**Telescopic motion-control camera crane**

**Who needs it and why**
- Film studios and rental houses shoot the same camera move several times and layer the passes.
- Operators key moves in, or take hold of the boom, walk it through the move by hand and replay it.

**What it is**
- A motorised telescopic crane on a wheeled dolly, with a remote camera head at the tip.

**Targets**
- Camera with lens: rated 30 kg; must also work with 8 kg.
- Lens height 0.5 to 4 m; reach 4 m from the column; telescoping 2.5 m during a shot.
- Boom pan 300° in all.
- Speeds: boom pan and tilt 45°/s with the boom short; camera in or out 1.7 m/s; head pan and tilt 180°/s; roll 90°/s; travel 2 m/s.
- Head: pan one full turn each way, tilt ±90°, roll ±150°. The camera stays level as the boom tilts.
- The lens returns to within 1 mm of its recorded path.
- Working mass 800 kg.
- Passes a 1.5 m stage door.
- Apart from the camera, nothing changed between shots weighs over 20 kg.

**Site and safety**
- Dry indoor studio, level floor, no track. Travel is straight; its direction is set by hand between shots.
- Single-phase 230 V, 16 A socket; about 3 kW.
- Crew stand within reach. One button stops everything, and a power cut must not let the boom or telescope run away.

**Must fit**
- Camera screws 3/8-16; 15 mm lens rods at 60 mm centres; lens gears of module 0.8; monitor with VESA 75.

**Volume and maker**
- 12 a year, by a small machine and sheet-metal shop.
- Its press brake cannot form deep U shapes, and 12 a year will not carry moulds.

**Design reasoning**

**What the brief amounts to**

The hard case is a 30 kg camera at full reach. I allow 28 kg for leveller and head, 28 kg for the inner boom section with its nose and 33 kg for the middle one. These masses, and the inertias below, are estimates until parts are weighed.

**Decisions**

1. **Three wheel units, not four.** Three always stand on a studio floor; a fourth would need springing. The price is stability: on a 600 mm radius the tipping line lies 300 mm from the column, against 424 mm with four. About 900 kg × 9.81 × 0.30 m gives 2.6 kN m. Taking off the camera at full reach upsets 30 × 9.81 × 4.49 m = 1.3 kN m, so three suffice. Each unit has a 35 N m hub motor with brake and two 250 mm tyres: 3 × 35 / 0.125 = 840 N. It steers by hand and locks every 30°.

2. **A turning column, held at its top.** The pan drive could sit under the boom, but hung in the dolly it keeps its mass low. A free-standing column loses: at peak travel thrust the 620 kg boom pushes with about 790 N, and the 97 × 50.8 mm tube would lean by about 0.7 mrad, which is 3.1 mm at a reach of 4.49 m. Three braces and a ball bearing near the top cut the tube's own lean to less than a fifth. The tube is one piece of S355 hollow bar, so its pilots and bearing seat run true.

3. **Boom drives that a hand can push.** A small servo with a 50:1 gear gives the same torque, but the hand then feels its friction 50 times and its rotor's inertia 2,500 times. Pan and tilt therefore each have the same gearless drive: 200 N m lasting, 600 peak, on a crossed roller bearing, with an 800 N m spring-applied brake. Narrow gaps replace rubbing seals, which a dry studio allows.

4. **Two moving sections of 1.5 m each.** One section with a 3 m stroke would need an outer tube of well over 3 m; this one is 2,045 mm. The sections are 6061 extrusions of 176 × 224, 128 × 190 and 93 × 154 mm. Stiffness rules: head and camera put 58 × 9.81 × 2.18 m = 1.24 kN m into the inner section, only about 12 MPa, yet bend it some 3.6 mm.

5. **Rollers on hard strips.** At full reach the two moving sections, head and camera put (58 × 3.84 + 28 × 2.85 + 33 × 0.66) × 9.81 = 3.2 kN m about the outer mouth. Over a roller base of 339 mm that is 9.4 kN on the rear pair and 10.6 kN on the front pair. Aluminium would dent, so rollers run on 450 HB steel strips. Eccentric axles take out the play.

6. **Weights that move with the telescope.** With fixed weights, running out shifts the balance by (33 × 1.5 + 86 × 3) × 9.81 = 3.0 kN m, fifteen times the tilt motor's lasting torque. So a carriage runs back as the boom runs out. A 110 mm rope drum and a 21-tooth AT10 pulley on one shaft fix the ratio at 210 / (π × 110) = 0.608. A 35 kg camera needs 33 + 2 × 91 = 215 kg; a 355 kg carriage gives 355 × 0.608 = 216 kg. The same ratio cancels the slope force, so the winch only accelerates and overcomes friction. Its 40 N m gives 727 N at the drum. Plates of 11.7 and 16.4 kg suit lighter cameras.

7. **Ropes between the sections.** Screws or racks would widen the boom. Rope of 4 mm and two of its three sheaves fit in 14 mm side gaps, the third lies flat behind the middle section, and the inner section copies the middle one. The belt holds the carriage: 355 × 9.81 × sin 55° = 2.9 kN, and about 4.0 kN when the winch's brake stops it. Twelve clamped teeth at 470 N hold 5.6 kN, the ten in mesh on the pulley 4.7 kN. If the belt breaks, the carriage runs down at the crew; it needs a spring catch that then grips the rail and sets the brakes, its force to be worked out. The winch's brake then holds the telescope alone, against 215 × 9.81 × sin 55° × 0.055 m = 95 N m. One of 100 N m would have next to nothing to spare, so it has 150. If a rope parts, the sections it holds run away past that brake; the ropes' breaking load and a catch for each section are still to be worked out.

8. **A worm leveller.** A direct drive would need a brake at the tip, where mass costs most. A steel worm on a bronze half wheel, with an 18:48 belt stage, gives 229:1. When the winch's 150 N m brake stops the telescope, the nose slows at about 10.7 m/s²; the camera, 458 mm below the axis, asks 30 × 10.7 × 0.458 = 147 N m and the head about half as much again, some 220 N m together. The drive gives 135 lasting and 300 peak; a brake of 200 N m would leave it nothing to spare.

9. **A hanging head.** Pan and tilt each have a 9 N m direct drive. For an assumed 1.2 kg m², that reaches 180°/s in 0.42 s. A slip ring carries the wires through pan. Roll is a 20 N m ring motor round the camera. The roll drive slides on rods and the camera cradle drops in steps, so that the camera balances and these axes need no brake.

10. **Speed near people.** I limit the boom's energy in pan and tilt to 100 J. At full reach, 17°/s with 2,225 kg m² is 98 J; retracted, 45°/s with 315 kg m² is 97 J. Each tilt damper takes 130 J. The telescope at 1.7 m/s carries more, 0.5 × (33 + 4 × 86 + 0.37 × 355) × 0.85² = about 180 J, so fast telescoping needs a clear space ahead of the nose. Safety scanners on the dolly must hold the nose to 1.25 m/s, or 99 J, while anyone stands there; a set within their field slows it too. Passes to be layered must then all run at the slower speed, which is set anew once the parts are weighed. The scanners' fields have to turn with the boom and are still to be worked out; until they are, the drives' safe limit holds the nose to 1.25 m/s everywhere.

11. **Cables through the middle.** A 17 mm power trunk and a 12 mm signal trunk rise through 36 mm ways in the pan shaft and fork. They loop to the boom, and a coiled cord in two sliding ducts follows the telescope. The stop button ramps the drives down and sets six brakes; after 1 s it removes torque and opens two contactors.

**Making twelve a year**

- Dolly, hangers and weights: laser-cut or sawn S235; the frames are welded. Each wheel fork is two bent halves welded together, because a whole one is too deep for the brake.
- Drive housings, their covers and the small drives' hubs: turned 6061, with one drilling pattern per drive size.
- Boom sections: extruded, sawn and drilled in jigs. Whether 12 a year carry three dies must be settled with the extruder. Collars and trucks are milled to the measured lot.
- Wheel and pulley guards, roller hood and panel case: sintered PA12, needing no mould.
- Nose covers, monitor hood and electronics box: bent 5052 sheet.
- Bought: motors, bearings, brakes, encoders, ropes, belts, rail, servo drives and safety relay.

**Assembly and service**

1. Weld the dolly; fit wheel units, pan drive and electronics.
2. Set column, collar, braces and ties.
3. Fit fork base and tilt drive; ream the dowel holes through cheek and base together.
4. Slide the sections together from the rear; add ropes, collars and winch.
5. Hoist the boom in and close the fork.
6. Add tail, carriage, nose, head and monitor.
7. Tension ropes and belt, fit the camera, load plates, zero the encoders.

Plates and camera are changed with the boom retracted and the tilt lock in. It holds 1,550 N m, three times the 35 × 9.81 × 1.49 = 512 N m by which a 35 kg camera upsets the boom when it comes off. At full reach that would be 1,542 N m, with nothing to spare, so the camera must not come off there. As someone may forget, the lock needs a thicker pin for 3 × 1,542 = 4,626 N m, with plate, cheek and the cheek's dowels worked out to match. The dowels are the hard part: 78 mm apart, they would take 4,626 / 0.078 = 59 kN each, or about 310 MPa on the cheek's aluminium, which is past its yield. A hatch opens on the winch ropes' tensioners.

**Check against the brief**

- Camera 8 to 30 kg: met; plates balance 7 to 35 kg. On matched plates up to 35 N m stays unbalanced when level and 85 N m at full tilt; 8 kg on the plates for 7 adds 9.81 × 4.49 = 44 N m, still within the motor's 200.
- Lens height: met, 4.62 m at the top; 0.5 m is reached with the boom 3.4° down at full reach. The controller limits downward tilt before the head meets the floor.
- Reach 4.49 m, boom pan 360°: met.
- Telescoping 2.5 m: missed at speed. The stroke is 3.0 m, but past the limit switches the sections only creep, which leaves 2 × (1.5 − 2 × 0.18) = 2.28 m. The switches must move outward until only 125 mm is left at each end, which gives 2.5 m; the winch's brake should stop the sections in 120 mm, which has to be tested.
- Boom 45°/s with the boom short: met; 17°/s at full reach.
- Telescope 1.7 m/s: missed. The drive is rated for it, but without scanners to find the space ahead of the nose clear, the limit is 1.25 m/s.
- Head 180°/s, roll 90°/s: met by the drives' ratings; acceleration, the telescope's too, to be tested with 30 kg.
- Travel 2 m/s: missed. The drives are rated for it, but without scanners their safe limit is 0.7 m/s, from which a blocked wheel cannot tip the crane: 0.7² / (2 × 9.81) lifts its centre of mass 25 mm, and from an estimated height of 1.3 m tipping takes 34 mm. The scanners must enforce that limit while they see anything ahead that could stop a wheel; their range and beam height have to be worked out. A cable or sill under the beam escapes them, so full speed will still need a level run that has been walked and cleared.
- Head pan two turns each way, tilt ±110°, roll ±180°: met, while camera and lens reach no more than 250 mm from the tilt axis; beyond that they near the yoke's bridge. Levelling: met, ±60° against a boom tilt of ±55°.
- Return within 1 mm: missed at full reach as drawn. Boom droop and column twist should repeat, but roller play may not. The side buttons' 0.02 mm of play lets the nose swing 0.08 × (3.84 / 0.345 + 2.18 / 0.394) = 1.3 mm sideways; they must be sprung against their walls, and the return then tested.
- Walking a move in by hand: not shown. The push needed at the tail grips has to be worked out and tested.
- Mass 800 kg: missed. I estimate 823 kg with the lightest set of plates and about 914 kg with the full set. The plates can travel separately. Will the buyer accept 914 kg at work? If not, a longer carriage run with fewer plates must be worked out, which lengthens the tail by 1.5 × 216 / (355 − 114) − 0.91 = 0.43 m. Upward tilt must then end at 45°, as at 55° the tail would come within 0.1 m of the floor; the lens still rises to 4.06 m.
- 1.5 m door: met, 1.29 m with wheels and boom in line.
- 20 kg pieces: met, 16.4 kg.
- 230 V, 3 kW: to be tested. The supplies can deliver 3.48 kW together, though moves are short; the controller must cap their draw at 3 kW.
- Stop button: met by the circuit; stopping distances to be tested.
- Power cut: brakes hold wheels, pan, tilt and telescope. The worm, at a 4.1° lead angle, needs friction above about 0.07 to lock itself; to be tested with its grease. If it slips, the leveller's motor needs a brake.
- Camera, lens and monitor fittings: met.

**Where the crane can still hit its crew**

The model below has no scanners, rail catch or section catches yet, and its tilt lock has the thin pin. The crew is therefore not yet safe from a broken belt or rope, nor from a camera taken off at full reach: both needs are missed. All four hold up release; the mass waits for the buyer.

design.py (build123d, millimetres) builds the pieces and their assembly, and ends with product, the parts list, where each made piece names the folder of its shop programs. Its other words: bodies: what moves as one, the first standing still; joins: how the copies of a body hold; joints: a tree, each at 0 in the pose drawn; stops: copies that meet at the end of a range; couples: gears, screws, belts and cables; rolls: how it runs on the floor; cables: drawn only; order: each copy with the way it comes from, and how far; show: about six seconds of the product at work; along: threaded on before the wire is fixed; yearly: how many are made in a year; spec: the ratings, loads, sizes and flows of such a product; drives: what moves each axis; tools: tool points with their payload; tolerances: datums, sizes and fits that matter, by piece. Part 1 of 6:

FILE: design.py
"""Telescopic motion-control camera crane on a three-cornered studio dolly."""

import math
from contextlib import contextmanager
from functools import cache

from build123d import *


# ---- Pose
PAN = 225  # heading of the boom, from +x
TILT = 42  # boom above level
OUT = 440  # each moving section, from retracted
TILT_LIMIT, LEVEL_LIMIT = 55, 60  # the boom meets its dampers 3 degrees before it would meet a brace
STROKE = 1500  # of each moving section

# ---- Stock and fits
T2, T3, T5, T6, T10, T13, T16, T19, T25 = 2.28, 3.04, 4.76, 6.35, 9.53, 12.7, 15.88, 19.05, 25.4
FIT = 0.04  # off a pilot or a bonded seat
GRIP = 0.02  # off the seat of a bearing's pressed outer ring, N7
TIGHT = 0.01  # on the seat of a pressed inner ring, k6
BUSH_GRIP = 0.05  # on a pressed bush, s6
SUNK_NUT = (9.1, 12, 12)  # countersunk rivet nut M6: hole, head, and length as set
COVER_NUT_HOLE, COVER_NUT_PROUD = 6, 0.5  # rivet nut M4
PITCH = {3: 0.5, 4: 0.7, 5: 0.8, 6: 1, 8: 1.25, 10: 1.5, 12: 1.75, 16: 2, 24: 2}  # M24 is fine
CORE = {3: 2.5, 4: 3.3, 5: 4.2, 6: 5, 8: 6.8, 10: 8.5, 12: 10.2, 16: 14, 24: 22}
CLEAR = {3: 3.6, 4: 4.5, 5: 5.5, 6: 6.6, 8: 9, 10: 11, 12: 13.5, 16: 17.5}  # ISO 273
HEAD = {3: 5.5, 4: 7, 5: 8.5, 6: 10, 8: 13, 10: 16, 12: 18, 16: 24}  # ISO 4762
SINK = {3: 6.5, 4: 8, 5: 9.5, 6: 11, 8: 14.5, 10: 17.5}
SOCKET = {3: 2.5, 4: 3, 5: 4, 6: 5, 8: 6, 10: 8, 12: 10, 16: 14}
BUTTON_HEAD = {4: (7.6, 2.5), 5: (9.5, 3), 8: (14, 5)}  # ISO 7380: head and socket

# ---- Dolly
CORNERS = (270, 30, 150)  # front, right and left wheel unit
BASE_R = 600
ARM, ARM_Z, ARM_FROM, ARM_TO = 76.2, 288, 150, BASE_R + 30
ARM_TOP = ARM_Z + ARM
HUB_R, HUB_REACH = 185, 300
TYRE_D, TYRE_W, TYRE_AT = 250, 46, 39
HUB_MOTOR_D, WHEEL_FORK_IN, WHEEL_FORK_TOP, WHEEL_FORK_W, WHEEL_FORK_BEND = 200, 108, 275, 110, 16
WHEEL_FORK_OUT = WHEEL_FORK_IN + T10
HOOP_T, HOOP_H, HOOP_Z, HOOP_REACH, HOOP_BEND = 3.42, 70, 8, 132, 10
WHEEL_FORK_FOOT, AXLE_END_D, AXLE_SHIM, LEAD_SLOT = 24, 56, 0.76, 11
KING_D, KING_BUSH_D, SLEEVE_D, SLEEVE_Z, SLEEVE_H = 30, 36, 50, 282, 88
ARM_MIDDLE = ARM_Z + ARM / 2
LOCK_R, LOCK_STEP, LOCK_PIN, LOCK_THREAD, LOCK_TURNS, STEER_LIMIT = 42.5, 30, 8, 20, 7, 90  # a taper point enters a ring of holes in the wheel fork
BAR_SOCKET, BAR_SOCKET_WALL, BAR_SOCKET_L, BAR_SOCKET_Z = 31.75, 3, 80, 228  # takes a steering bar of 25

# ---- Braces and column
BRACE_LOW, BRACE_HIGH = (BASE_R - 35, 436), (112, 1165)  # radius and height of the two pins
BRACE_L = math.dist(BRACE_LOW, BRACE_HIGH)
BRACE_LEAN = math.degrees(math.atan2(BRACE_LOW[0] - BRACE_HIGH[0], BRACE_HIGH[1] - BRACE_LOW[1]))
BRACE_D, BRACE_WALL, BRACE_TUBE = 48.3, 3.7, 624
ROD_END_W, ROD_END_FREE, FOOT_L, CUFF_D, CUFF_L, PLUG_L = 21, 44, 126, 58, 40, 20
TIE_Z, TIE_RING_D, TIE_RING_WALL, TIE_RING_H, TIE_EYE = 690, 127, T6, 50, 28
COLLAR_D, COLLAR_H = 150, 153
COLUMN_D, COLUMN_BORE, COLUMN_L, COLUMN_SEAT, COLUMN_FOOT_H = 97, 50.8, 913, 16, 20  # 700 kN m a radian in torsion
STEADY = (90, 125, 18)  # bearing 61918
CABLE_WAY = 36

# ---- Main drive, for boom pan and boom tilt; z = 0 is its mounting face
MAIN_D, MAIN_L, MAIN_SPIGOT, MAIN_PROUD, MAIN_COVER = 280, 185, 225, 4, 10
MAIN_RING = dict(bore=90, d=210, w=25, race=147.5, n=12, inner=112, outer=187, m=8, sink=8.6)
MAIN_MOTOR = dict(d=260, gap=224, bore=196, stack=110, ends=15, slots=36)
MAIN_SEAT = MAIN_PROUD - MAIN_RING["w"]
MAIN_STACK_Z, MAIN_WEB_Z, MAIN_WEB, MAIN_FLANGE_D = -55, -42, 10, 134
MAIN_SHAFT_D, MAIN_KEY, MAIN_KEY_Z = 60, (18, 11, 80), -137  # key DIN 6885
MAIN_BACK, SPIGOT_HOLE = -MAIN_L - MAIN_COVER, MAIN_SPIGOT + 0.25

# ---- Small drive, for telescope, head pan and head tilt
SMALL_D, SMALL_PROUD, SMALL_COVER, SMALL_STACK_Z, SMALL_BOSS_D, SMALL_BORE = 166, 2, 9, -32, 77, 26
SMALL_RING = dict(bore=55, d=120, w=15, race=85, n=8, inner=65, outer=105, m=5, sink=5.4)
SMALL_SEAT = SMALL_PROUD - SMALL_RING["w"]
HEAD_MOTOR = dict(d=150, gap=116, bore=98, stack=25, ends=7.5, slots=18)
WINCH_MOTOR = dict(HEAD_MOTOR, stack=110)
SMALL_ROOM = 44  # the housing is so much longer than its stack

# ---- Fork, about the pivot
FORK_IN, FORK_W, FORK_DROP, FORK_BASE_H, FORK_LEDGE, FORK_RECESS = 103.65, 100, 320, 38, 8, 5
COLUMN_TOP = ARM_TOP + MAIN_PROUD + COLUMN_SEAT + COLUMN_L
PIVOT_Z = COLUMN_TOP - FORK_RECESS + FORK_BASE_H + FORK_DROP
FORK_OUT = FORK_IN + T19
IDLE_BEARING = (50, 80, 16)  # 6010
DAMPER_D, DAMPER_H, CHEEK_DOWEL = 40, 35, 10
TILT_LOCK = dict(m=24, pin=16, thread=21, travel=14, knob=40)  # holds 1550 N m: the full load off at full reach
TILT_LOCK_R, TILT_LOCK_ANGLES = 125, range(-42, 43, 21)

# ---- Boom: s runs forward from the pivot, v up; lengths are for the retracted boom
OUTER = dict(size=(176, 224, 50), room=(156, 206, 39), rear=-1420, front=625, strip=-1260)  # width, height, bevel
MIDDLE = dict(size=(128, 190, 26), room=(121, 170, 22), rear=-1170, front=785, strip=-1080)
INNER = dict(size=(93, 154, 9), room=(87, 140, 7), rear=-1059, front=1470, strip=-960)
SECTION_R, ROOM_R = 8, 4
STRIP_L, STRIP_W, STRIP_SCREWS = 1800, 38, range(25, 1800, 350)
ROLLER_D, ROLLER_W, ROLLER_PIN, ROLLER_AT, ROLLER_PLAY = 32, 15, 12, 22, 0.03
ROLLER_GAP, ROLLER_THROW, ROLLER_JOURNALS = 6, 0.75, (14, 10)  # a pair straddles the strip's screws, on an eccentric axle
ROLLER_SLOT = 2 * ROLLER_W + ROLLER_GAP + 0.6
EAR_W, TRUCK_L, TRUCK_PLUG, COLLAR_SOCKET, COLLAR_WALL = 68, 42, 45, 50, 11
BUTTON_D, BUTTON_H, BUTTON_STEM, BUTTON_KEY, BUTTON_RELIEF, BUTTON_PLAY = 16, 12, 12, 6, (9.6, 2.65), 0.02
SIDE_GAP, MOUTH_BUTTON_V, TRUCK_BUTTON_V, SETTING_OUT = 14, 57, 20, 1440  # so far out, a key reaches the trucks' buttons through the walls
SECTION_STOP, STOP_PAD, SECTION_STOP_SCREWS = (42, 20), (40, 20, 12), (9, 21, 33)  # in the gaps between the sections
TAIL_DUCT, MIDDLE_DUCT, DUCT_S = (44.45, 1.5, 1700), (50.8, 2.5, 1760), -1298  # diameter, wall and length of the coiled cord's ducts
SHEAVE_PD, SHEAVE_D, SHEAVE_W, SHEAVE_BACK, SHEAVE_BEARING, ROPE_D = 90, 98, 11, 32, (30, 55, 9), 4  # bearing 16006
ROPE_Y = (OUTER["room"][0] - SIDE_GAP) / 2
INNER_ROPE_Y = (MIDDLE["room"][0] - SIDE_GAP) / 2
RETURN_V, RETURN_BACK, RETURN_BLOCK_L, HARNESS_V = -33, 52, 66, 10
WINCH_S, WINCH_SHAFT_D, WINCH_KEY, DRUM_PD = -1325, 25, (8, 7, 40), 110  # key DIN 6885
DRUM_Z, DRUM_L, DRUM_D, WINCH_BEARING = 13, 55, 109, (25, 42, 18)  # needle bearing NA 4905
DRUM_LEAD, DRUM_FLOOR, DRUM_START, DRUM_LEAVE = 4.5, 2.3, -6.5, 20.5  # one left-handed groove, which both ropes share
FERRULE_D, FERRULE_R, FERRULE_SEAT, FERRULE_POCKET, FERRULES = 8, 42, 7, 16, ((1, 6.3), (-1, 48.2))  # the ropes' swaged ends: side and place on the drum
TAKE_UP, HATCH, HATCH_AT = 26, (90, 28), (-620, 44)  # a spanner reaches the winch ropes' tensioners through a hatch
BELT = dict(pitch=10, w=50, back=1.1, land=0.9, tooth=2.5, root=3.6, tip=2.5)  # AT10
BELT_TEETH, BELT_Y, IDLER_S, IDLER_BORE, IDLER_SLIDE = 21, 126, -195, 40, 5  # a jack screw slides the idler to tension the belt
FLANGE_D, FLANGE_W, FLANGE_T, IDLER_HUB, JACK_AT = 130, 76, 9, 43, (-57, 16)  # of the idler's stud and the winch's bearing
GUARD_D, GUARD_H = 80, 62
CARRIAGE_RATIO = BELT_TEETH * BELT["pitch"] / (math.pi * DRUM_PD)
CARRIAGE_TRAVEL = STROKE * CARRIAGE_RATIO
SIDE = OUTER["size"][0] / 2
TOP = OUTER["size"][1] / 2

# ---- Weight carriage
RAIL_FROM, RAIL_L, RAIL_W, RAIL_H, RAIL_SCREWS = -1250, 1290, 23, 22, range(35, 1260, 60)  # profile rail 25
BLOCK_L, BLOCK_W, BLOCK_H, BLOCK_AT = 84, 48, 40, (-280, -20)
DECK_FROM, DECK_TO, TONGUE_W, HANGER_IN, FINGER_GAP = -325, -65, 80, 163, 25  # ISO 13854
WEIGHT_FRONT, WEIGHT_REAR, WEIGHT_TOP, WEIGHT_BOTTOM = 40, -365, 215, -160
# The plates' mass balances the telescope, and the top stack's place the tilt. It goes forward hole by hole, and five steps more when turned round.
#   Camera, kg    7  10  15  20  25  30  35     At any reach this leaves under 35 N m when level, and under 85 at full tilt.
#   Side plates  13  14  15  18  18  18  18     Plates and camera are changed with the boom retracted and the tilt lock in.
#   Top plates    4   4   4   3   4   5   6
#   Steps        14  14  10  14   7   3   0
SIDE_WEIGHTS, TOP_WEIGHTS, TOP_WEIGHT, TOP_WEIGHT_S = 9, 6, (490, 230), -70  # at any step the top stack passes inside the monitor's hood
STACK_PITCH, STACK_STEPS, STACK_AHEAD, SIDE_STUD = 30, 9, 75, 215
TOP_STUD, TOP_STUD_THREAD = 160, 100  # DIN 6379: its short thread runs tight when the end is flush under the deck
TRIM_WEIGHTS, TRIM_WEIGHT, TRIM_AT = 5, (205, 177.8), (468, -68)  # on the outer section's left; they balance the tail and the winch on its right
WEIGHT_BOLTS = ((-235, -105), (-170, 175))
CLAMP_S, CLAMP_L, CLAMP_H, CLAMP_FLOOR, CLAMP_FLANK = -307.5, 120, 18, 5.2, 30

# ---- Nose and leveller, about the leveller's axis
NOSE_AHEAD, NOSE_DROP, NOSE_REAR, NOSE_PLUG_L = 20, 430, -100, 70
NOSE_IN, NOSE_TOP, NOSE_BROW = INNER["size"][0] / 2, NOSE_DROP + INNER["size"][1] / 2, 380
NORMAL_MODULE, WHEEL_TEETH, WORM_PD, WORM_L, BACKLASH = 2.5, 86, 35, 54, 0.04  # lapped together, and run in polyglycol grease
LEAD_ANGLE = math.degrees(math.asin(NORMAL_MODULE / WORM_PD))
WORM_MODULE = NORMAL_MODULE / math.cos(math.radians(LEAD_ANGLE))  # along the worm
WORM_LEAD = math.pi * WORM_MODULE
WORM_V = (WORM_MODULE * WHEEL_TEETH + WORM_PD) / 2
WHEEL_W, WHEEL_FLAT, AXLE_D, AXLE_SEAT, AXLE_BUSH_D = 22, 30, 20, 30, 24
WORM_BEARING, WORM_SPAN, WORM_SHIM, WORM_KEY = (12, 32, 10), 42, 0.5, (4, 4, 16)  # bearings 7201, preloaded by the choice of the shim
SERVO_SHAFT, SERVO_SHAFT_L, SERVO_KEY, MOTOR_BLOCK_T, MOTOR_SEAT = 14, 30, (5, 5, 20), 24, 18  # the shaft of a 60 mm servo motor
NOSE_BELT = dict(pitch=5, w=15, back=1.1, land=0.57, tooth=2, root=1.5, tip=0.9)  # HTD 5M
MOTOR_TEETH, WORM_PULLEY_TEETH, NOSE_CENTRES, NOSE_BELT_S, MOTOR_SLIDE = 18, 48, 76.23, -82, 3  # a belt of 325, tensioned by sliding the motor
WHEEL_GUARD_R, WHEEL_GUARD_W, WHEEL_GUARD_ARC, PLEATS = (114, 118, 126), 52, (23, 59), 6  # radius inside, and of the pleats' roots and tips
HANDLE_V, HANDLE_SPAN, HANDLE_H, HANDLE_D = 185, 64, 45, 10
CORD_COVER, CORD_COVER_BACK, CORD_HOLE = (170, 70, 26), 175, 40

# ---- Head
POST_H, BRIDGE_GAP, YOKE_TUBE, YOKE_TUBE_WALL, YOKE_TUBE_X, YOKE_PLATE_TOP, YOKE_IN = 22, 4, 200, 3.18, 55, 100, 149
TIE_ROD, TIE_ROD_PROUD = 240, 9  # inside each yoke tube
TUBE_TIES, BUNDLE_D = (70, 150), 18  # tie the leads to one tube
TRUNNION, TRUNNION_H, TRUNNION_T, TRUNNION_IN, TILT_BEARING = 80, 130, 18, 128, (25, 47, 12)  # bearing 6005
# The roll drive slides on four rods until the camera balances on the tilt axis: up to 190 back, for a body that stands wholly ahead of the ring.
SLIDE_ROD_D, SLIDE_ROD_L, SLIDE_ROD_Z, ROLL_BACK = 12, 230, 50, 37
HEAD_TILT_LIMIT, HEAD_STOP_R, HEAD_STOP_D, HEAD_LOCK = 110, 35, 12, dict(m=12, pin=6, thread=27, travel=8, knob=25)
CRADLE_Y, CRADLE_STEP = 91, 14  # the camera's cradle goes down by one or two holes for a tall body
ROLL_D, ROLL_L, ROLL_BORE, ROLL_STACK_Z, ROLL_BEARING = 254, 54, 176, 32, (200, 216, 8)
ROLL_MOTOR = dict(d=240, gap=212, bore=196, stack=18, ends=6, slots=36)
CAMERA_W, CAMERA_H, CAMERA_REAR, CAMERA_FRONT = 130, 120, -60, 110
CAMERA_PLATE_W, ROLL_FLAT, LENS_D, LENS_L, ROD_D, ROD_Y, ROD_L = 90, 92, 80, 115, 15, 30, 100
LENS_MODULE, LENS_TEETH, PINION_TEETH, PINION_DIP, ZOOM_X, FOCUS_X = 0.8, 112, 40, 22, 160, 205
LENS_CENTRES = LENS_MODULE * (LENS_TEETH + PINION_TEETH) / 2
PINION_Y, PINION_Z = LENS_CENTRES * math.cos(math.radians(PINION_DIP)), -LENS_CENTRES * math.sin(math.radians(PINION_DIP))
ROD_Z = -CAMERA_H / 2 - T13 / 2
SERVO_ARM = math.dist((PINION_Y, PINION_Z), (ROD_Y, ROD_Z))

# ---- Monitor, tail controls and electronics
MONITOR_W, MONITOR_H, MONITOR_T, MONITOR_KNEE, MONITOR_REACH, MONITOR_Z, VESA, VESA_Y = 380, 300, 42, 104, 245, -152, 75, -46
HOOD_DEPTH, SCRIPT_W, SCRIPT_H = 125, 360, 128
BAR, BAR_FROM, BAR_TO, BAR_RISE, HORN_KNEE, GRIP_AT, GRIP_L = T25, -130, 275, 170, 130, (70, 145), 140
PANEL_W, PANEL_H, PANEL_T, PANEL_KNEE, PANEL_REACH, PANEL_LEAN = 160, 240, 56, 290, 105, -15
BOX_W, BOX_L, BOX_H, BOX_R, BOX_HEADING, BOX_LIP = 280, 380, 130, 330, 330, 27
BOX_UNITS = {  # length, width, height; places in the box
    "Motor supply": ((105, 260, 85), [(-80, 0)]),
    "Servo drive": ((110, 32, 100), [(35, -144), (35, -108), (35, -72)]),
    "Motion controller": ((110, 40, 100), [(35, -32)]),
    "Logic supply": ((110, 38, 98), [(35, 11)]),
    "Safety relay": ((110, 22, 100), [(35, 45)]),
    "Contactor": ((30, 64, 80), [(112, -128), (112, -58)]),
    "Fuse block": ((30, 64, 50), [(112, 12)]),
    "Braking resistor": ((30, 110, 60), [(112, 105)]),
}
SAFETY_BOARD, SAFETY_AT, NOSE_BOARD, NOSE_BOARD_AT, BOARD_T, BOARD_EDGE, STANDOFF = (110, 92), (36, 112), (70, 76), (-36, 292), 1.6, 4.5, 8
SAFETY_PLUGS = {"24V IN": (-42, 38), "STOP 1": (-4, 38), "FEEDBACK": (14, 38), "STOP 2": (32, 38), "FAN": (-41, -38), "BOOM": (-26, -38), "SENDER": (-11, -38), "BRAKES": (34, -38)}


# ---- Hole patterns. A place lies on the face where the hole starts, with its z out of the metal.
def on(point, way):
    return Plane(point, z_dir=way).location


def spots(points, z=0, way=1):
    return [on((x, y, z), (0, 0, way)) for x, y in points]


def polar(r, degrees):
    return r * math.cos(math.radians(degrees)), r * math.sin(math.radians(degrees))


def circle(pcd, count, start=0):
    return [polar(pcd / 2, start + 360 * k / count) for k in range(count)]


def grid(xs, ys):
    return [(x, y) for x in xs for y in ys]


def both(size, about=0):
    return about - size, about + size


def flanks(half, points):
    """Places on the two faces x = -half and x = +half, at each (y, z)."""
    return [on((way * half, y, z), (way, 0, 0)) for way in (-1, 1) for y, z in points]


def board_holes(size, about=(0, 0)):
    return grid(both(size[0] / 2 - BOARD_EDGE, about[0]), both(size[1] / 2 - BOARD_EDGE, about[1]))


def unit_feet(size, about=(0, 0)):
    return grid(both(size[0] / 2 - 12, about[0]), [about[1]]) if size[0] > size[1] else grid([about[0]], both(size[1] / 2 - 12, about[1]))


AXLE_SCREWS = grid([0], both(18))
MAIN_MOUNT, MAIN_LID, MAIN_BRAKE, MAIN_CAP = circle(250, 8, 22.5), circle(270, 12, 15), circle(160, 6, 30), circle(162, 3)
MAIN_ROTOR, MAIN_OUTPUT = circle(MAIN_RING["inner"], 6, 30), circle(MAIN_RING["inner"], 6)
MAIN_READER, MAIN_LEADS, MAIN_BRAKE_LEAD, MAIN_READER_LEAD = grid([58], both(14)), (0, -118), (30, -52), (54, 0)
SMALL_MOUNT, SMALL_LID, SMALL_BACK, SLIP_RING = circle(140, 4, 45), circle(158, 4, 45), circle(132, 3, 90), circle(38, 2)
SMALL_ROTOR, SMALL_OUTPUT = circle(SMALL_RING["inner"], 4), circle(SMALL_RING["inner"], 4, 45)
SMALL_READER, SMALL_LEADS = grid([33], both(9)), (0, -64)
ROLL_LID, ROLL_RETAINER, ROLL_FACE, ROLL_READER = circle(247, 6, 30), circle(236, 6, 30), circle(192, 6), grid(both(10), [110])
COLUMN_SCREWS, TRUNNION_SCREWS, IDLE_CAP = circle(68, 8, 22.5), circle(96, 6), circle(96, 4, 45)
CHEEK_SCREWS, CHEEK_DOWELS, CHEEK_SCREW_DOWN = (-21, 0, 21), both(39), 15  # at assembly the reamer is run through cheek and base together
CRADLE_SCREWS, LOCK_PLATE_SCREWS = grid(both(175), (-36, 0, 36)), grid(both(118), (-48, -12, 24))
WINCH_SCREWS, FLANGE_SCREWS, JACK_SCREWS, HATCH_SCREWS = grid((-84, 84), both(48)), grid(both(24), both(48)), grid([0], both(14)), grid(both(53), [0])
DUCT_SCREWS, KEEPER_SCREWS = both(26), grid([-55], both(15))
COLLAR_SCREWS, TRUCK_SCREWS = grid(both(54), [-COLLAR_SOCKET / 2]), grid(both(56), [28])
MOUTH_BUTTONS, TRUCK_BUTTONS = grid(both(MOUTH_BUTTON_V), [ROLLER_AT + 6]), grid(both(TRUCK_BUTTON_V), [-ROLLER_AT])
TAIL_SCREWS = grid(both(SIDE - 5), both(25))
BLOCK_SCREWS = grid(both(17.5), both(17.5))
TOP_WEIGHT_BOLTS = grid(both(2 * STACK_PITCH, TOP_WEIGHT_S + STACK_AHEAD), [0])
STACK_HOLES = [(TOP_WEIGHT_S + STACK_AHEAD + k * STACK_PITCH, 0) for k in range(-2, STACK_STEPS + 3)]
TONGUE_TO = STACK_HOLES[-1][0] + 25
RAIL_STOPS = (BLOCK_AT[0] - BLOCK_L / 2 - CARRIAGE_TRAVEL, BLOCK_AT[1] + BLOCK_L / 2)
TRIM_BOLTS, GUARD_SCREWS = grid(both(70), [55]), grid([0], both(52))
BUFFER_D, BUFFER_H, STOP_L, STOP_H, STOP_SCREWS = 16, 24, 20, 38, grid([0], both(24))
STOP_BACK = BUFFER_H + STOP_L / 2
# Past a switch the sections have 180 left, and only creep; from full speed the winch's brake alone stops them in 120.
SWITCH, SWITCH_STANDOFF, SWITCH_SINK, SWITCH_AHEAD = (30, 11, 12), 25, 6, 110  # it looks up at the steel deck, which covers it from there to the stop
SWITCH_S, SWITCH_Y, SWITCH_SCREWS = (DECK_FROM - CARRIAGE_TRAVEL + SWITCH_AHEAD, TONGUE_TO - SWITCH_AHEAD), -31, grid(both(10), [0])
TRUNK_D, SIGNAL_D, MAIN_CABLE, WINCH_CABLE, CLIP_S, CLIP_V, CHEEK_CLIP = 17, 12, 12, 10, (-420, -800, -1150), -50, 225
NOSE_SCREWS = grid(both(45), (-55, -15))  # height, and distance from the section's end
COVER_SCREWS, COVER_SCREW_BACK, CHEEK_WAY, ROLL_WAY = both(20), 35, (-52, 88), polar(112, 120)
WORM_BLOCK_V = (WORM_V - 12, WORM_V + 30)
HANDLE_SCREWS, CORD_COVER_SCREWS = grid(both(HANDLE_SPAN / 2), [0]), grid(both(60), [0])
BLOCK_DOWEL, BLOCK_DOWEL_V = 6, (WORM_V - 1, WORM_V + 19)
BLOCK_DOWELS = grid(both(WORM_SPAN + T13 / 2), BLOCK_DOWEL_V)  # reamed through cheek and block once the worm is set in mesh
SERVO_SCREWS, AXLE_FLANGE = circle(70, 4, 45), circle(42, 4, 45)
WHEEL_SCREWS, LEVEL_SENSOR, NOSE_ENCODER = grid((-80, -45, 45, 80), [0]), grid(both(11, 30), [-36]), grid(both(17), [22])
HEAD_DRIVE, HEAD_DRIVE_AT, BELT_COVER_FOOT, BELT_COVER_V = (76, 92, 28), (-36, 292), 115, (170, 335)
LARGE_SOCKETS, SMALL_SOCKETS = [(20, 255), (20, 292), (-20, 292)], [(-20, 255), (0, 326)]  # head pan, slip ring power and signals; level sensor, video
YOKE_TUBES = grid(both(YOKE_TUBE_X), both(YOKE_IN + T25 / 2))
SLIDE_RODS, ROD_LOCKS = grid(both(TRUNNION_IN + TRUNNION_T / 2), both(SLIDE_ROD_Z)), grid(both(25), (-1, 1))
CAMERA_CRADLE_SCREWS = grid(both(CRADLE_Y), both(2 * CRADLE_STEP))
CAMERA_SCREWS, PLATE_SCREW_Y = grid((60, 86), [0]), (-34, -18, 18, 34)  # two of 3/8-16
MONITOR_FOOT = grid(both(30), both(30))
HOOD_SCREWS, SCRIPT_SCREWS = grid(both(120), [MONITOR_T / 2]), grid(both(120), [-MONITOR_H / 2 + 15])
HORN_SCREWS, KNEE_SCREWS = both(24), (PANEL_KNEE - 75, PANEL_KNEE - 35)
PANEL_BACK, PANEL_LID = grid(both(30), [0]), grid(both(PANEL_W / 2 - 9), both(PANEL_H / 2 - 9))
DISPLAY, DISPLAY_Y, STOP_AT, ROCKER_AT, RESET_AT = (116, 130), 35, (-36, -74), (32, -60), (32, -95)
BOX_FEET, LID_SCREWS = grid(both(133), both(150)), grid(both(90), both(BOX_L / 2 - 15))
FAN_AT, FAN_SCREWS, BOX_GLANDS, BOX_SOCKETS = (-80, 62), grid(both(35.75), both(35.75)), grid(range(-110, 120, 36), [106]), grid((-68, -32), [45])
JUNCTION, JUNCTION_SCREWS, FORK_JUNCTION_Y, TAIL_JUNCTION_V, CORD_V = (86, 50, 42), grid(both(36), [17]), -75, -55, 40
BREAKER_AT, EARTH_AT, LID_EARTH, FRAME_EARTH, PANEL_GLAND = (-105, 45), (-60, 146), (150, 18), (-100, 173), (-PANEL_W / 2, -85, 25)
SENDER, SENDER_AT, SENDER_RISE = (165, 100, 48), (230, 270), 118

# ---- Ties between the braces and the ring round the column
CUFF_AT = ROD_END_FREE + FOOT_L - CUFF_L / 2
TIE_LOW = Vector(*BRACE_LOW) + Vector(-CUFF_D / 2 - TIE_EYE, CUFF_AT).rotate(Axis.Z, BRACE_LEAN)
TIE_HIGH = Vector(TIE_RING_D / 2 + TIE_EYE, TIE_Z)
TIE_L = (TIE_HIGH - TIE_LOW).length
TIE_ANGLE = math.degrees(math.atan2((TIE_HIGH - TIE_LOW).Y, (TIE_HIGH - TIE_LOW).X))


# ---- Bent pieces: the line of one skin (the metal lies to its left), thickness, inside radius
def ahead(point, length, degrees):
    return point[0] + polar(length, degrees)[0], point[1] + polar(length, degrees)[1]


FORK_HALF = ([(WHEEL_FORK_OUT, WHEEL_FORK_FOOT), (WHEEL_FORK_OUT, WHEEL_FORK_TOP), (0, WHEEL_FORK_TOP)], T10, WHEEL_FORK_BEND)
GUARD_HOOP = ([(-WHEEL_FORK_OUT, 25), (-WHEEL_FORK_OUT, HOOP_REACH), (WHEEL_FORK_OUT, HOOP_REACH), (WHEEL_FORK_OUT, 25)], HOOP_T, HOOP_BEND)
MONITOR_ARM = ([(-45, 0), (MONITOR_KNEE, 0), ahead((MONITOR_KNEE, 0), MONITOR_REACH + 52, 45)], T6, 10)
MONITOR_HOOD = ([(-MONITOR_W / 2 - 1, -200), (-MONITOR_W / 2 - 1, 0), (MONITOR_W / 2 + 1, 0), (MONITOR_W / 2 + 1, -200)], T2, 3)
SCRIPT_TRAY = ([(0, 30), (0, -SCRIPT_H), (-22, -SCRIPT_H)], T2, 3)
TAIL_CAP = ([(0, -TOP), (0, HORN_KNEE), ahead((0, HORN_KNEE), BAR_RISE + 20, 90 - TILT)], T10, 16)
PANEL_ARM = ([(-95, 0), (0, 0), polar(PANEL_REACH + 50, -45)], T10, 16)
SHEAVE_KEEPER = ([(-16, -T2), (SHEAVE_D / 2 + 1 + T2, -T2), (SHEAVE_D / 2 + 1 + T2, T13 + SIDE_GAP)], T2, 3)
BOX_TRAY = ([(BOX_LIP - BOX_L / 2, BOX_H), (-BOX_L / 2, BOX_H), (-BOX_L / 2, 0), (BOX_L / 2, 0), (BOX_L / 2, BOX_H), (BOX_L / 2 - BOX_LIP, BOX_H)], T2, 3)
LID_IN, LID_Z, COVER_OUT = BOX_W / 2 + 3, BOX_H + COVER_NUT_PROUD, NOSE_IN - COVER_NUT_PROUD
BOX_LID = ([(-LID_IN, 1), (-LID_IN, LID_Z), (LID_IN, LID_Z), (LID_IN, 1)], T2, 3)
NOSE_COVER = ([(NOSE_REAR + 20, NOSE_TOP), (20, NOSE_TOP), (WORM_SPAN + T13, NOSE_BROW), (WORM_SPAN + T13, WORM_V - 18)], T2, 3)
BELT_COVER = ([(NOSE_REAR + 25, COVER_OUT), (NOSE_REAR, COVER_OUT), (NOSE_REAR, -COVER_OUT), (NOSE_REAR + 25, -COVER_OUT)], T2, 3)

# ---- Sketches and features that many pieces share
UP, DOWN = (Align.CENTER, Align.CENTER, Align.MIN), (Align.CENTER, Align.CENTER, Align.MAX)
CUT, KEEP = Mode.SUBTRACT, Mode.INTERSECT


def outline(*corners):
    """A polygon through corners (x, y) or (x, y, radius)."""
    with BuildSketch() as shape:
        Polygon(*[c[:2] for c in corners], align=None)
        for x, y, radius in (c for c in corners if len(c) > 2):
            fillet(shape.vertices().sort_by_distance((x, y, 0))[0], radius)
    return shape.sketch


def mirrored(*quarter):
    """An outline that is symmetric about both axes, from the corners of its first quarter."""
    half = [*quarter, *((-x, y, *r) for x, y, *r in reversed(quarter))]
    return outline(*half, *((x, -y, *r) for x, y, *r in reversed(half)))


def octagon(size, radius, grow=0):
    w, h, bevel = size[0] / 2 + grow, size[1] / 2 + grow, size[2] + 0.6 * grow
    return mirrored((w, h - bevel, radius), (w - bevel, h, radius))


def pad(w, h, radius, at=(0, 0), z=0):
    with BuildSketch(Plane.XY.offset(z)) as shape:
        with Locations(at):
            RectangleRounded(w, h, radius)
    return shape.sketch


def half_section(*corners, edge=0.5):
    """The half section of a round piece through corners (diameter, z), its square outside edges chamfered."""
    points = [Vector(d / 2, z) for d, z in corners]
    hand = sum(a.cross(b).Z for a, b in zip(points, points[1:] + points[:1]))
    path, drilled = [], min(9, *(p.X for p in points))  # a drilled hole keeps its edge
    for a, b, c in zip(points[-1:] + points[:-1], points, points[1:] + points[:1]):
        come, go = (b - a).normalized(), (c - b).normalized()
        square = edge and b.X > drilled and abs(come.dot(go)) < 0.01 and come.cross(go).Z * hand > 0 and min((b - a).length, (c - b).length) > 2 * edge
        path += [b - come * edge, b + go * edge] if square else [b]
    return Plane.XZ * outline(*[(p.X, p.Y) for p in path])


def ring_section(bore_d, d, z0, z1, edge=0):
    return half_section((bore_d, z0), (d, z0), (d, z1), (bore_d, z1), edge=edge)


def bent_section(line, t, radius):
    points = [Vector(*p) for p in line]
    ways = [(b - a).normalized() for a, b in zip(points, points[1:])]
    near, far = [], []
    for p, come, go in zip(points, ways[:1] + ways, ways + ways[-1:]):
        q = p + (come + go).rotate(Axis.Z, 90) * (t / (1 + come.dot(go)))
        turn = come.cross(go).Z
        radii = [(), ()] if abs(turn) < 1e-6 else [(radius + t,), (radius,)][:: 1 if turn > 0 else -1]
        near.append((p.X, p.Y, *radii[0]))
        far.append((q.X, q.Y, *radii[1]))
    return outline(*near, *reversed(far))


def key_outline(key, shaft_d, z):
    """A parallel key seen from +x, on the floor of its seat."""
    with BuildSketch(Plane((shaft_d / 2 - key_depth(key), 0, z), x_dir=(0, 0, 1), z_dir=(1, 0, 0))) as shape:
        SlotOverall(key[2], key[0])
    return shape.sketch


def key_depth(key):
    return round(key[1] * 0.6)


def keyway_top(key, shaft_d):
    return shaft_d / 2 + key[1] - key_depth(key) + 0.3


def keyed_bore(key, shaft_d):
    with BuildSketch() as shape:
        Circle(shaft_d / 2)
        Rectangle(keyway_top(key, shaft_d), key[0], align=(Align.MIN, Align.CENTER))
    return shape.sketch


def gear_outline(module, teeth, backlash):
    """Involute teeth of 20 degrees, the first on +x."""
    pitch_r, pressure = module * teeth / 2, math.radians(20)
    radii = (pitch_r - 1.25 * module, pitch_r, pitch_r + module)
    rolls = [math.acos(min(1, pitch_r * math.cos(pressure) / r)) for r in radii]
    halves = [math.degrees((math.pi * module / 2 - backlash) / (2 * pitch_r) + math.tan(pressure) - pressure - math.tan(a) + a) for a in rolls]
    edges = []
    for k in range(teeth):
        rise, fall = ([polar(r, 360 * k / teeth + way * h) for r, h in zip(radii, halves)] for way in (-1, 1))
        following = polar(radii[0], 360 * (k + 1) / teeth - halves[0])
        edges += [Edge.make_three_point_arc(*rise), Edge.make_line(rise[2], fall[2]), Edge.make_three_point_arc(*fall[::-1]), Edge.make_line(fall[0], following)]
    return Face(Wire(edges))


def pitch_radius(belt, teeth):
    return teeth * belt["pitch"] / (2 * math.pi)


def belt_outline(belt, teeth, other, centres):
    """An endless belt round a pulley at the origin and one on +x; the teeth on the pulleys are left off"""
    r1, r2 = pitch_radius(belt, teeth), pitch_radius(belt, other)
    lean = math.degrees(math.asin((r1 - r2) / centres))
    run = centres * math.cos(math.radians(lean))
    form = [(-belt["root"], 0), (-belt["tip"], belt["tooth"]), (belt["tip"], belt["tooth"]), (belt["root"], 0)]
    toothed = [((k + 0.5) * belt["pitch"] + u, depth) for k in range(2, int(run / belt["pitch"]) - 1) for u, depth in form]
    loops = []
    for h, row in ((belt["back"], []), (-belt["land"], toothed)):
        upper = [Vector(s, r1 + h - depth).rotate(Axis.Z, -lean) for s, depth in [(0, 0), *row, (run, 0)]]
        lower = [Vector(p.X, -p.Y) for p in reversed(upper)]
        edges = [Edge.make_line(a, b) for side in (upper, lower) for a, b in zip(side, side[1:])]
        edges += [Edge.make_three_point_arc(upper[-1], (centres + r2 + h, 0), lower[0]), Edge.make_three_point_arc(lower[-1], (-r1 - h, 0), upper[0])]
        loops.append(Wire(edges))
    return Face(loops[0], loops[1:])


def bore(d, places, depth):
    with Locations(*places):
        Cylinder(d / 2, depth, align=DOWN, mode=CUT)


def blind(d, places, depth):
    """A drilled hole that ends in the drill's point."""
    point = d / 2 / math.tan(math.radians(59))
    bore(d, places, depth)
    with Locations(*[p * Pos(0, 0, -depth) for p in places]):
        Cone(0, d / 2, point, align=DOWN, mode=CUT)


def tap(m, places, depth):
    """A blind thread, with three pitches of core hole under it."""
    blind(CORE[m], places, depth + 3 * PITCH[m])
    bore(m, places, depth)


def clear(m, places, depth, sink=0):
    bore(CLEAR[m], places, depth)
    if sink:
        bore(SINK[m], places, sink)


def countersink(m, places, depth):
    """For an ISO 10642 head."""
    bore(CLEAR[m], places, depth)
    with Locations(*places):
        Cone(m / 2, 1.12 * m, 0.62 * m, align=DOWN, mode=CUT)


# ---- Dolly
def hub_outline():
    with BuildSketch() as shape:
        Circle(HUB_R)
        for corner in CORNERS:
            Rectangle(HUB_REACH, ARM + 30, rotation=corner, align=(Align.MIN, Align.CENTER))
    return shape.sketch


def make_hub_plate():
    with BuildPart() as plate:
        extrude(hub_outline(), T13)
        shelf = Rot(0, 0, BOX_HEADING) * Pos(BOX_R, 0)  # carries the electronics
        extrude(shelf * outline((-200, -110), (-BOX_W / 2, -BOX_L / 2, 20), (BOX_W / 2 + 8, -BOX_L / 2, 15), (BOX_W / 2 + 8, BOX_L / 2, 15), (-BOX_W / 2, BOX_L / 2, 20), (-200, 110)), T13)
        extrude(shelf * pad(BOX_W - 36, BOX_L - 66, 15), T13, mode=CUT)
        bore(SPIGOT_HOLE, spots([(0, 0)], T13), T13)
        clear(10, spots(MAIN_MOUNT, T13), T13)
        bore(6, [shelf * p for p in spots(BOX_FEET, T13)], T13)
        bore(4, [shelf * Pos(*FRAME_EARTH, T13)], T13)
    return plate.part


def make_belly_plate():
    with BuildPart() as plate:
        extrude(hub_outline(), T10)
        bore(MAIN_D + 6, spots([(0, 0)], T10), T10)
    return plate.part


def make_dolly_arm():
    with BuildPart() as arm:
        with BuildSketch(Plane.YZ.offset(ARM_FROM)):
            RectangleRounded(ARM, ARM, 2 * T5)
            RectangleRounded(ARM - 2 * T5, ARM - 2 * T5, T5, mode=CUT)
        extrude(amount=ARM_TO - ARM_FROM)
        bore(SLEEVE_D, spots([(BASE_R, 0)], ARM / 2), ARM)
    return arm.part


LOCK_AT, TONGUE_FOOT = polar(LOCK_R, LOCK_STEP / 2), WHEEL_FORK_TOP + 2 - ARM_MIDDLE


def make_arm_end():
    """Carries the steering lock; the fork's stop pins meet the flanks of its tongue."""
    half, tongue = (ARM - T5) / 2, polar(LOCK_R, 45)[1] - LOCK_PIN / 2
    flank = [(tongue, TONGUE_FOOT), (tongue, -half), (half, -half, 7), (half, half, 7)]
    mouth = [on((LOCK_AT[1], half, BASE_R + LOCK_AT[0] - ARM_TO), (0, 1, 0))]
    with BuildPart() as block:
        extrude(outline(*flank, *[(-x, *rest) for x, *rest in reversed(flank)]), T19)
        bore(10, mouth, half - TONGUE_FOOT)
        clear(10, mouth, half - TONGUE_FOOT - LOCK_THREAD)
    return block.part


def make_steering_sleeve():
    with BuildPart() as sleeve:
        revolve(ring_section(KING_BUSH_D, SLEEVE_D - 0.2, 0, SLEEVE_H, edge=0.5), Axis.Z)
    return sleeve.part


def make_fork_half():
    """Two are welded together round the king pin: a whole fork is too deep for the brake"""
    with BuildPart() as fork:
        extrude(bent_section(*FORK_HALF), WHEEL_FORK_W / 2, both=True)
        bore(KING_D + 0.4, [on((0, WHEEL_FORK_TOP, 0), (0, 1, 0))], T10)
        clear(10, [on((WHEEL_FORK_OUT, TYRE_D / 2 + up, along), (1, 0, 0)) for up, along in AXLE_SCREWS], T10)
        with BuildSketch(Plane.YZ.offset(WHEEL_FORK_IN)):  # the motor's lead slides up this slot
            SlotCenterToCenter(TYRE_D, LEAD_SLOT)
        extrude(amount=T10, mode=CUT)
        bore(LOCK_PIN, [on((x, WHEEL_FORK_TOP, z), (0, 1, 0)) for x, z in circle(2 * LOCK_R, 360 // LOCK_STEP, LOCK_STEP / 2) if x > 0], T10)
    return fork.part


def make_axle_shim():
    """Cut from the sheet that fills the measured gap between axle and fork."""
    with BuildPart() as shim:
        with BuildSketch():
            Circle(AXLE_END_D / 2)
            SlotCenterPoint((0, AXLE_END_D / 2), (0, 0), LEAD_SLOT, mode=CUT)
        extrude(amount=AXLE_SHIM)
        clear(10, spots([p[::-1] for p in AXLE_SCREWS], AXLE_SHIM), AXLE_SHIM)
    return shim.part


def tube(d, wall, length):
    with BuildPart() as piece:
        revolve(ring_section(d - 2 * wall, d, 0, length), Axis.Z)
    return piece.part


def make_bar_socket():
    return tube(BAR_SOCKET, BAR_SOCKET_WALL, BAR_SOCKET_L)


def make_guard_hoop():
    with BuildPart() as hoop:
        extrude(bent_section(*GUARD_HOOP), HOOP_H)
    return hoop.part


KING_L = SLEEVE_Z + SLEEVE_H + 3.3 - WHEEL_FORK_TOP  # 0.3 of end play over the upper bush


def make_king_pin():
    with BuildPart() as pin:
        revolve(half_section((0, -T10 - 6), (KING_D, -T10 - 6), (KING_D, 0), (48, 0), (48, 4), (KING_D - 0.06, 4), (KING_D - 0.06, KING_L), (0, KING_L)), Axis.Z)
        tap(10, spots([(0, 0)], KING_L), 20)
    return pin.part


def make_end_washer():
    with BuildPart() as cap:
        revolve(ring_section(CLEAR[10], 44, 0, T5), Axis.Z)
    return cap.part


# ---- Braces and column
def make_foot_lug():
    rise = BRACE_LOW[1] - ARM_TOP
    with BuildPart() as lug:
        extrude(outline((-75, -rise), (-2, -rise), (-2, -45, 10), (23, -20, 10), (23, 23, 20), (-22, 23, 20)), T16)
        bore(16, spots([(0, 0)], T16), T16)
    return lug.part


def make_collar_lug():
    root = COLLAR_D / 2 - BRACE_HIGH[0]
    with BuildPart() as lug:
        extrude(outline((root, -22), (21, -22, 20), (21, 12, 20), (root, 55)), T16)
        bore(16, spots([(0, 0)], T16), T16)
    return lug.part


def make_tie_lug():
    with BuildPart() as lug:
        extrude(outline((-TIE_EYE, -13), (13, -13, 12), (13, 13, 12), (-TIE_EYE, 13)), T10)
        bore(8, spots([(0, 0)], T10), T10)
    return lug.part


def make_brace_tube():
    return tube(BRACE_D, BRACE_WALL, BRACE_TUBE)


BRACE_SPIGOT = BRACE_D - 2 * BRACE_WALL - 0.24


def make_brace_foot():
    cuff = FOOT_L - CUFF_L
    with BuildPart() as foot:
        revolve(half_section((0, 0), (36, 0), (36, cuff), (CUFF_D, cuff), (CUFF_D, FOOT_L), (BRACE_SPIGOT, FOOT_L), (BRACE_SPIGOT, FOOT_L + 20), (0, FOOT_L + 20), edge=1), Axis.Z)
        tap(16, spots([(0, 0)], 0, -1), 32)
    return foot.part


def make_brace_plug():
    with BuildPart() as plug:
        revolve(half_section((0, -15), (BRACE_SPIGOT, -15), (BRACE_SPIGOT, 0), (BRACE_D, 0), (BRACE_D, 10), (32, PLUG_L), (0, PLUG_L)), Axis.Z)
        bore(16, spots([(0, 0)], PLUG_L), PLUG_L + 15)
    return plug.part


def make_tie():
    with BuildPart() as tie:
        extrude(pad(TIE_L + 26, 26, 12, (TIE_L / 2, 0)), T10)
        clear(8, spots([(0, 0), (TIE_L, 0)], T10), T10)
        bore(5, spots(grid(SENDER_AT, [0]), T10), T10)
    return tie.part


def make_tie_ring():
    with BuildPart() as ring:
        revolve(ring_section(TIE_RING_D - 2 * TIE_RING_WALL, TIE_RING_D, -TIE_RING_H / 2, TIE_RING_H / 2), Axis.Z)
    return ring.part


SENDER_FOOT = [polar(s - sum(SENDER_AT) / 2, TIE_ANGLE) for s in SENDER_AT]


def make_sender_bracket():
    with BuildPart() as plate:
        extrude(outline((28, -24, 5), (28, 2, 5), (20, 10, 8), (20, SENDER_RISE - 12, 8), (80, SENDER_RISE - 12, 5), (80, SENDER_RISE + 12, 5), (-80, SENDER_RISE + 12, 5),
                        (-80, SENDER_RISE - 12, 5), (-20, SENDER_RISE - 12, 8), (-20, 32, 8), (-28, 24, 5), (-28, 0, 5)), T6)
        clear(5, spots(SENDER_FOOT, T6), T6)
        clear(4, spots(unit_feet(SENDER, (0, SENDER_RISE)), T6), T6)
    return plate.part


def make_brace_collar():
    seat = STEADY[1] - GRIP
    with BuildPart() as collar:
        revolve(half_section((seat + 3, 0), (COLLAR_D, 0), (COLLAR_D, COLLAR_H - 8), (COLLAR_D - 10, COLLAR_H), (seat - 9, COLLAR_H), (seat - 9, COLLAR_H - 3),
                             (seat, COLLAR_H - 3), (seat, COLLAR_H - 26), (seat + 3, COLLAR_H - 30)), Axis.Z)
    return collar.part


def make_column_foot():
    pilot = MAIN_RING["bore"] - FIT
    with BuildPart() as foot:
        revolve(half_section((CABLE_WAY, -10), (pilot, -10), (pilot, 0), (MAIN_FLANGE_D, 0), (MAIN_FLANGE_D, COLUMN_FOOT_H), (STEADY[0], COLUMN_FOOT_H),
                             (STEADY[0], COLUMN_SEAT), (CABLE_WAY, COLUMN_SEAT)), Axis.Z)
        clear(8, spots(MAIN_OUTPUT, COLUMN_FOOT_H), COLUMN_FOOT_H)
        clear(10, spots(COLUMN_SCREWS, -10, -1), COLUMN_SEAT + 10, sink=10.6)
    return foot.part


STEADY_Z = COLUMN_L - 31  # the bearing's shoulder


def make_column_tube():
    """One piece of hollow bar with no weld, so that both pilots and the bearing's seat run true."""
    seat, pilot, past = STEADY[0] + TIGHT, STEADY[0] - FIT, STEADY_Z + STEADY[2] + 1
    with BuildPart() as column:
        revolve(half_section((0, 0), (pilot, 0), (pilot, 6), (COLUMN_D, 6), (COLUMN_D, STEADY_Z), (seat, STEADY_Z), (seat, past), (pilot, past + 1), (pilot, COLUMN_L), (0, COLUMN_L)), Axis.Z)
        bore(COLUMN_BORE, spots([(0, 0)], COLUMN_L), COLUMN_L)
        tap(10, spots(COLUMN_SCREWS, COLUMN_L) + spots(COLUMN_SCREWS, 0, -1), 23)
    return column.part


# ---- Main drive
def make_main_housing():
    ring, stator = MAIN_RING["d"], MAIN_MOTOR["d"] + FIT
    with BuildPart() as housing:
        revolve(half_section((ring, MAIN_PROUD), (MAIN_SPIGOT - FIT, MAIN_PROUD), (MAIN_SPIGOT - FIT, 0), (MAIN_D, 0), (MAIN_D, -MAIN_L), (stator, -MAIN_L), (stator, MAIN_STACK_Z),
                             (255, MAIN_STACK_Z), (255, MAIN_SEAT - 16), (162, MAIN_SEAT - 16), (162, MAIN_SEAT), (ring, MAIN_SEAT)), Axis.Z)
        bore(8, spots(circle(MAIN_RING["outer"], MAIN_RING["n"]), MAIN_SEAT), 16)
        tap(10, spots(MAIN_MOUNT), 20)
        tap(5, spots(MAIN_LID, -MAIN_L, -1), 12)
    return housing.part


def make_main_shaft():
    pilot, shaft, end = MAIN_RING["bore"] - FIT, MAIN_SHAFT_D - FIT, MAIN_BACK - 19
    with BuildPart() as piece:
        revolve(half_section((CABLE_WAY, MAIN_SEAT + 10), (pilot, MAIN_SEAT + 10), (pilot, MAIN_SEAT), (MAIN_FLANGE_D, MAIN_SEAT), (MAIN_FLANGE_D, MAIN_WEB_Z), (70 - FIT, MAIN_WEB_Z),
                             (70 - FIT, MAIN_WEB_Z - MAIN_WEB), (shaft, MAIN_WEB_Z - MAIN_WEB - 5), (shaft, MAIN_BACK - 0.5), (50 - FIT, MAIN_BACK - 0.5), (50 - FIT, end), (CABLE_WAY, end)), Axis.Z)
        clear(8, spots(MAIN_ROTOR, MAIN_SEAT), MAIN_SEAT - MAIN_WEB_Z)
        extrude(key_outline(MAIN_KEY, MAIN_SHAFT_D, MAIN_KEY_Z), MAIN_KEY[1], mode=CUT)
    return piece.part


def make_rotor_drum():
    seat, end = MAIN_MOTOR["bore"] - FIT, MAIN_STACK_Z - MAIN_MOTOR["stack"]
    with BuildPart() as drum:
        revolve(half_section((70, MAIN_WEB_Z), (202, MAIN_WEB_Z), (202, MAIN_STACK_Z), (seat, MAIN_STACK_Z), (seat, end), (182, end), (182, MAIN_WEB_Z - MAIN_WEB), (70, MAIN_WEB_Z - MAIN_WEB)), Axis.Z)
        clear(8, spots(MAIN_ROTOR, MAIN_WEB_Z), MAIN_WEB)
    return drum.part


def make_main_cover():
    spigot = MAIN_MOTOR["d"] - FIT
    with BuildPart() as cover:
        revolve(half_section((62, -MAIN_COVER), (MAIN_D, -MAIN_COVER), (MAIN_D, 0), (spigot, 0), (spigot, 3), (62, 3)), Axis.Z)
        clear(5, spots(MAIN_LID), MAIN_COVER)
        clear(8, spots(MAIN_BRAKE, -MAIN_COVER, -1), MAIN_COVER + 3, sink=8.4)
        bore(4, spots(MAIN_CAP, 3), MAIN_COVER + 3)
        bore(3, spots(MAIN_READER, 3), MAIN_COVER + 3)
        bore(17, spots([MAIN_LEADS], 3), MAIN_COVER + 3)
        bore(7, spots([MAIN_BRAKE_LEAD], 3), MAIN_COVER + 3)
    return cover.part


def make_encoder_cap():
    with BuildPart() as cap:
        revolve(half_section((140, 0), (174, 0), (174, -4), (147, -4), (147, -21), (141, -24), (CABLE_WAY, -24), (CABLE_WAY, -21), (138, -21), (140, -20)), Axis.Z)
        clear(4, spots(MAIN_CAP), 4)
        bore(7, spots([MAIN_READER_LEAD, MAIN_BRAKE_LEAD], -21), 3)
    return cap.part


# ---- Fork and trunnions
def fork_base_half(z):
    """Half its length at a height: the ends slope as the boom does when it meets a damper."""
    slope = math.radians(TILT_LIMIT)
    return ((FORK_DROP + FORK_BASE_H - z) * math.cos(slope) - TOP - DAMPER_H) / math.sin(slope)


DAMPER_SEATS = [Pos(way * fork_base_half(FORK_BASE_H / 2), 0, FORK_BASE_H / 2) * Rot(0, way * TILT_LIMIT, 0) for way in (-1, 1)]


def fork_base_blank():
    with BuildPart() as blank:
        Box(2 * fork_base_half(2), 2 * FORK_IN, FORK_BASE_H, align=UP)
        Box(2 * fork_base_half(2), 2 * FORK_OUT, FORK_LEDGE, align=UP)
        bore(STEADY[0], spots([(0, 0)], 0, -1), FORK_RECESS)
        bore(CABLE_WAY, spots([(0, 0)], FORK_BASE_H), FORK_BASE_H)
        clear(10, spots(COLUMN_SCREWS, FORK_BASE_H), FORK_BASE_H, sink=10.6)
        tap(3, spots([(x, y + FORK_JUNCTION_Y) for x, y in JUNCTION_SCREWS], FORK_BASE_H), 10)
    return blank.part

def make_fork_base():
    with BuildPart() as base:
        add(fork_base_blank())
        with Locations(*DAMPER_SEATS):
            Box(FORK_W, 2 * FORK_OUT, FORK_BASE_H, align=UP, mode=CUT)
        tap(8, DAMPER_SEATS, 11)
        for way in (-1, 1):
            tap(12, [on((x, way * FORK_IN, FORK_BASE_H - CHEEK_SCREW_DOWN), (0, way, 0)) for x in CHEEK_SCREWS], 25)
            blind(CHEEK_DOWEL, [on((x, way * FORK_IN, FORK_BASE_H - CHEEK_SCREW_DOWN), (0, way, 0)) for x in CHEEK_DOWELS], 23)
    return base.part


def cheek_outline(d):
    with BuildSketch() as shape:
        Circle(d / 2)
        Rectangle(FORK_W, FORK_DROP + FORK_BASE_H - FORK_LEDGE - 0.4, align=(Align.CENTER, Align.MAX))
        fillet([v for v in shape.vertices() if -d / 2 < v.Y < -1], 30)
    return shape.sketch


CHEEK_CLIP_AT = Rot(0, 0, CHEEK_CLIP) * Plane.YZ.offset(MAIN_D / 2).location * Pos(0, T19 / 2)


def make_drive_cheek():
    with BuildPart() as cheek:
        extrude(cheek_outline(MAIN_D), T19)
        bore(SPIGOT_HOLE, spots([(0, 0)], T19), T19)
        clear(10, spots(MAIN_MOUNT, 0, -1), T19, sink=10.6)
        clear(12, spots(grid(CHEEK_SCREWS, [-FORK_DROP - CHEEK_SCREW_DOWN]), T19), T19)
        bore(CHEEK_DOWEL, spots(grid(CHEEK_DOWELS, [-FORK_DROP - CHEEK_SCREW_DOWN]), T19), T19)
        bore(6, spots([(x, y + MONITOR_Z + VESA_Y) for x, y in MONITOR_FOOT], T19), T19)
        tap(5, [CHEEK_CLIP_AT], 11)
    return cheek.part


def make_idle_cheek():
    with BuildPart() as cheek:
        extrude(cheek_outline(124), T19)
        bore(IDLE_BEARING[1] - GRIP, spots([(0, 0)], T19), T19)
        bore(5, spots(IDLE_CAP, T19), T19)
        bore(TILT_LOCK["m"], spots([(0, -TILT_LOCK_R)], T19), T19)
        clear(12, spots(grid(CHEEK_SCREWS, [-FORK_DROP - CHEEK_SCREW_DOWN]), T19), T19)
        bore(CHEEK_DOWEL, spots(grid(CHEEK_DOWELS, [-FORK_DROP - CHEEK_SCREW_DOWN]), T19), T19)
    return cheek.part


def make_pivot_cap():
    spigot = IDLE_BEARING[1] - 0.1
    with BuildPart() as cap:
        revolve(half_section((0, 1), (72, 1), (72, -2), (spigot, -2), (spigot, 0), (110, 0), (110, 5), (0, 5)), Axis.Z)
        clear(5, spots(IDLE_CAP, 5), 5)
    return cap.part


PIVOT_HOLE, WINCH_HOLE, DRUM_HOLE = 22, 50, 117  # in the side walls of the outer section


def make_idle_trunnion():
    shoulder, journal = FORK_IN - SIDE, IDLE_BEARING[0] + TIGHT
    with BuildPart() as trunnion:
        revolve(half_section((0, -6), (PIVOT_HOLE - 0.1, -6), (PIVOT_HOLE - 0.1, 0), (118, 0), (118, T13), (58, T13), (58, shoulder), (journal, shoulder),
                             (journal, shoulder + IDLE_BEARING[2] + 1), (0, shoulder + IDLE_BEARING[2] + 1)), Axis.Z)
        clear(8, spots(TRUNNION_SCREWS, T13), T13, sink=7)
    return trunnion.part


DRIVE_TRUNNION_L = FORK_OUT - MAIN_PROUD - SIDE - T13


def make_drive_trunnion():
    pilot, top = MAIN_RING["bore"] - FIT, DRIVE_TRUNNION_L + T13 + 6
    with BuildPart() as trunnion:
        revolve(half_section((0, -10), (pilot, -10), (pilot, 0), (MAIN_FLANGE_D, 0), (MAIN_FLANGE_D, DRIVE_TRUNNION_L), (PIVOT_HOLE - 0.1, DRIVE_TRUNNION_L), (PIVOT_HOLE - 0.1, top), (0, top)), Axis.Z)
        clear(8, spots(MAIN_OUTPUT, DRIVE_TRUNNION_L), DRIVE_TRUNNION_L)
    return trunnion.part


def make_cradle_plate():
    with BuildPart() as plate:
        extrude(mirrored((192, 52, 10), (50, 70, 40)), T13)
        bore(PIVOT_HOLE + 0.2, spots([(0, 0)], T13), T13)
        clear(8, spots(MAIN_OUTPUT, T13), T13, sink=8.4)
        clear(8, spots(CRADLE_SCREWS, 0, -1), T13, sink=7)
    return plate.part


def make_lock_plate():
    """On the boom, round the idle trunnion; the tilt lock's pin enters its holes"""
    with BuildPart() as plate:
        with BuildSketch() as shape:
            Circle(TILT_LOCK_R + 20)
            Circle(61, mode=CUT)
            with Locations((0, 38)):
                Rectangle(3 * TILT_LOCK_R, TILT_LOCK_R, align=(Align.CENTER, Align.MIN), mode=CUT)
            fillet([v for v in shape.vertices() if v.Y > 36], 6)
        extrude(amount=T13)
        bore(TILT_LOCK["pin"] + 0.3, spots([polar(TILT_LOCK_R, -90 - tilt) for tilt in TILT_LOCK_ANGLES], T13), T13)
        clear(8, spots(LOCK_PLATE_SCREWS, T13), T13, sink=6)
    return plate.part


# ---- Boom sections: x to the side, y up, z along the boom
def section_outline(section):
    with BuildSketch(Plane.XY.offset(section["rear"])) as shape:
        add(octagon(section["size"], SECTION_R))
        add(octagon(section["room"], ROOM_R), mode=CUT)
    return shape.sketch


def wall(section, way, points):
    """Places on a side wall, at each (s, v)."""
    return [on((way * section["size"][0] / 2, v, s), (way, 0, 0)) for s, v in points]
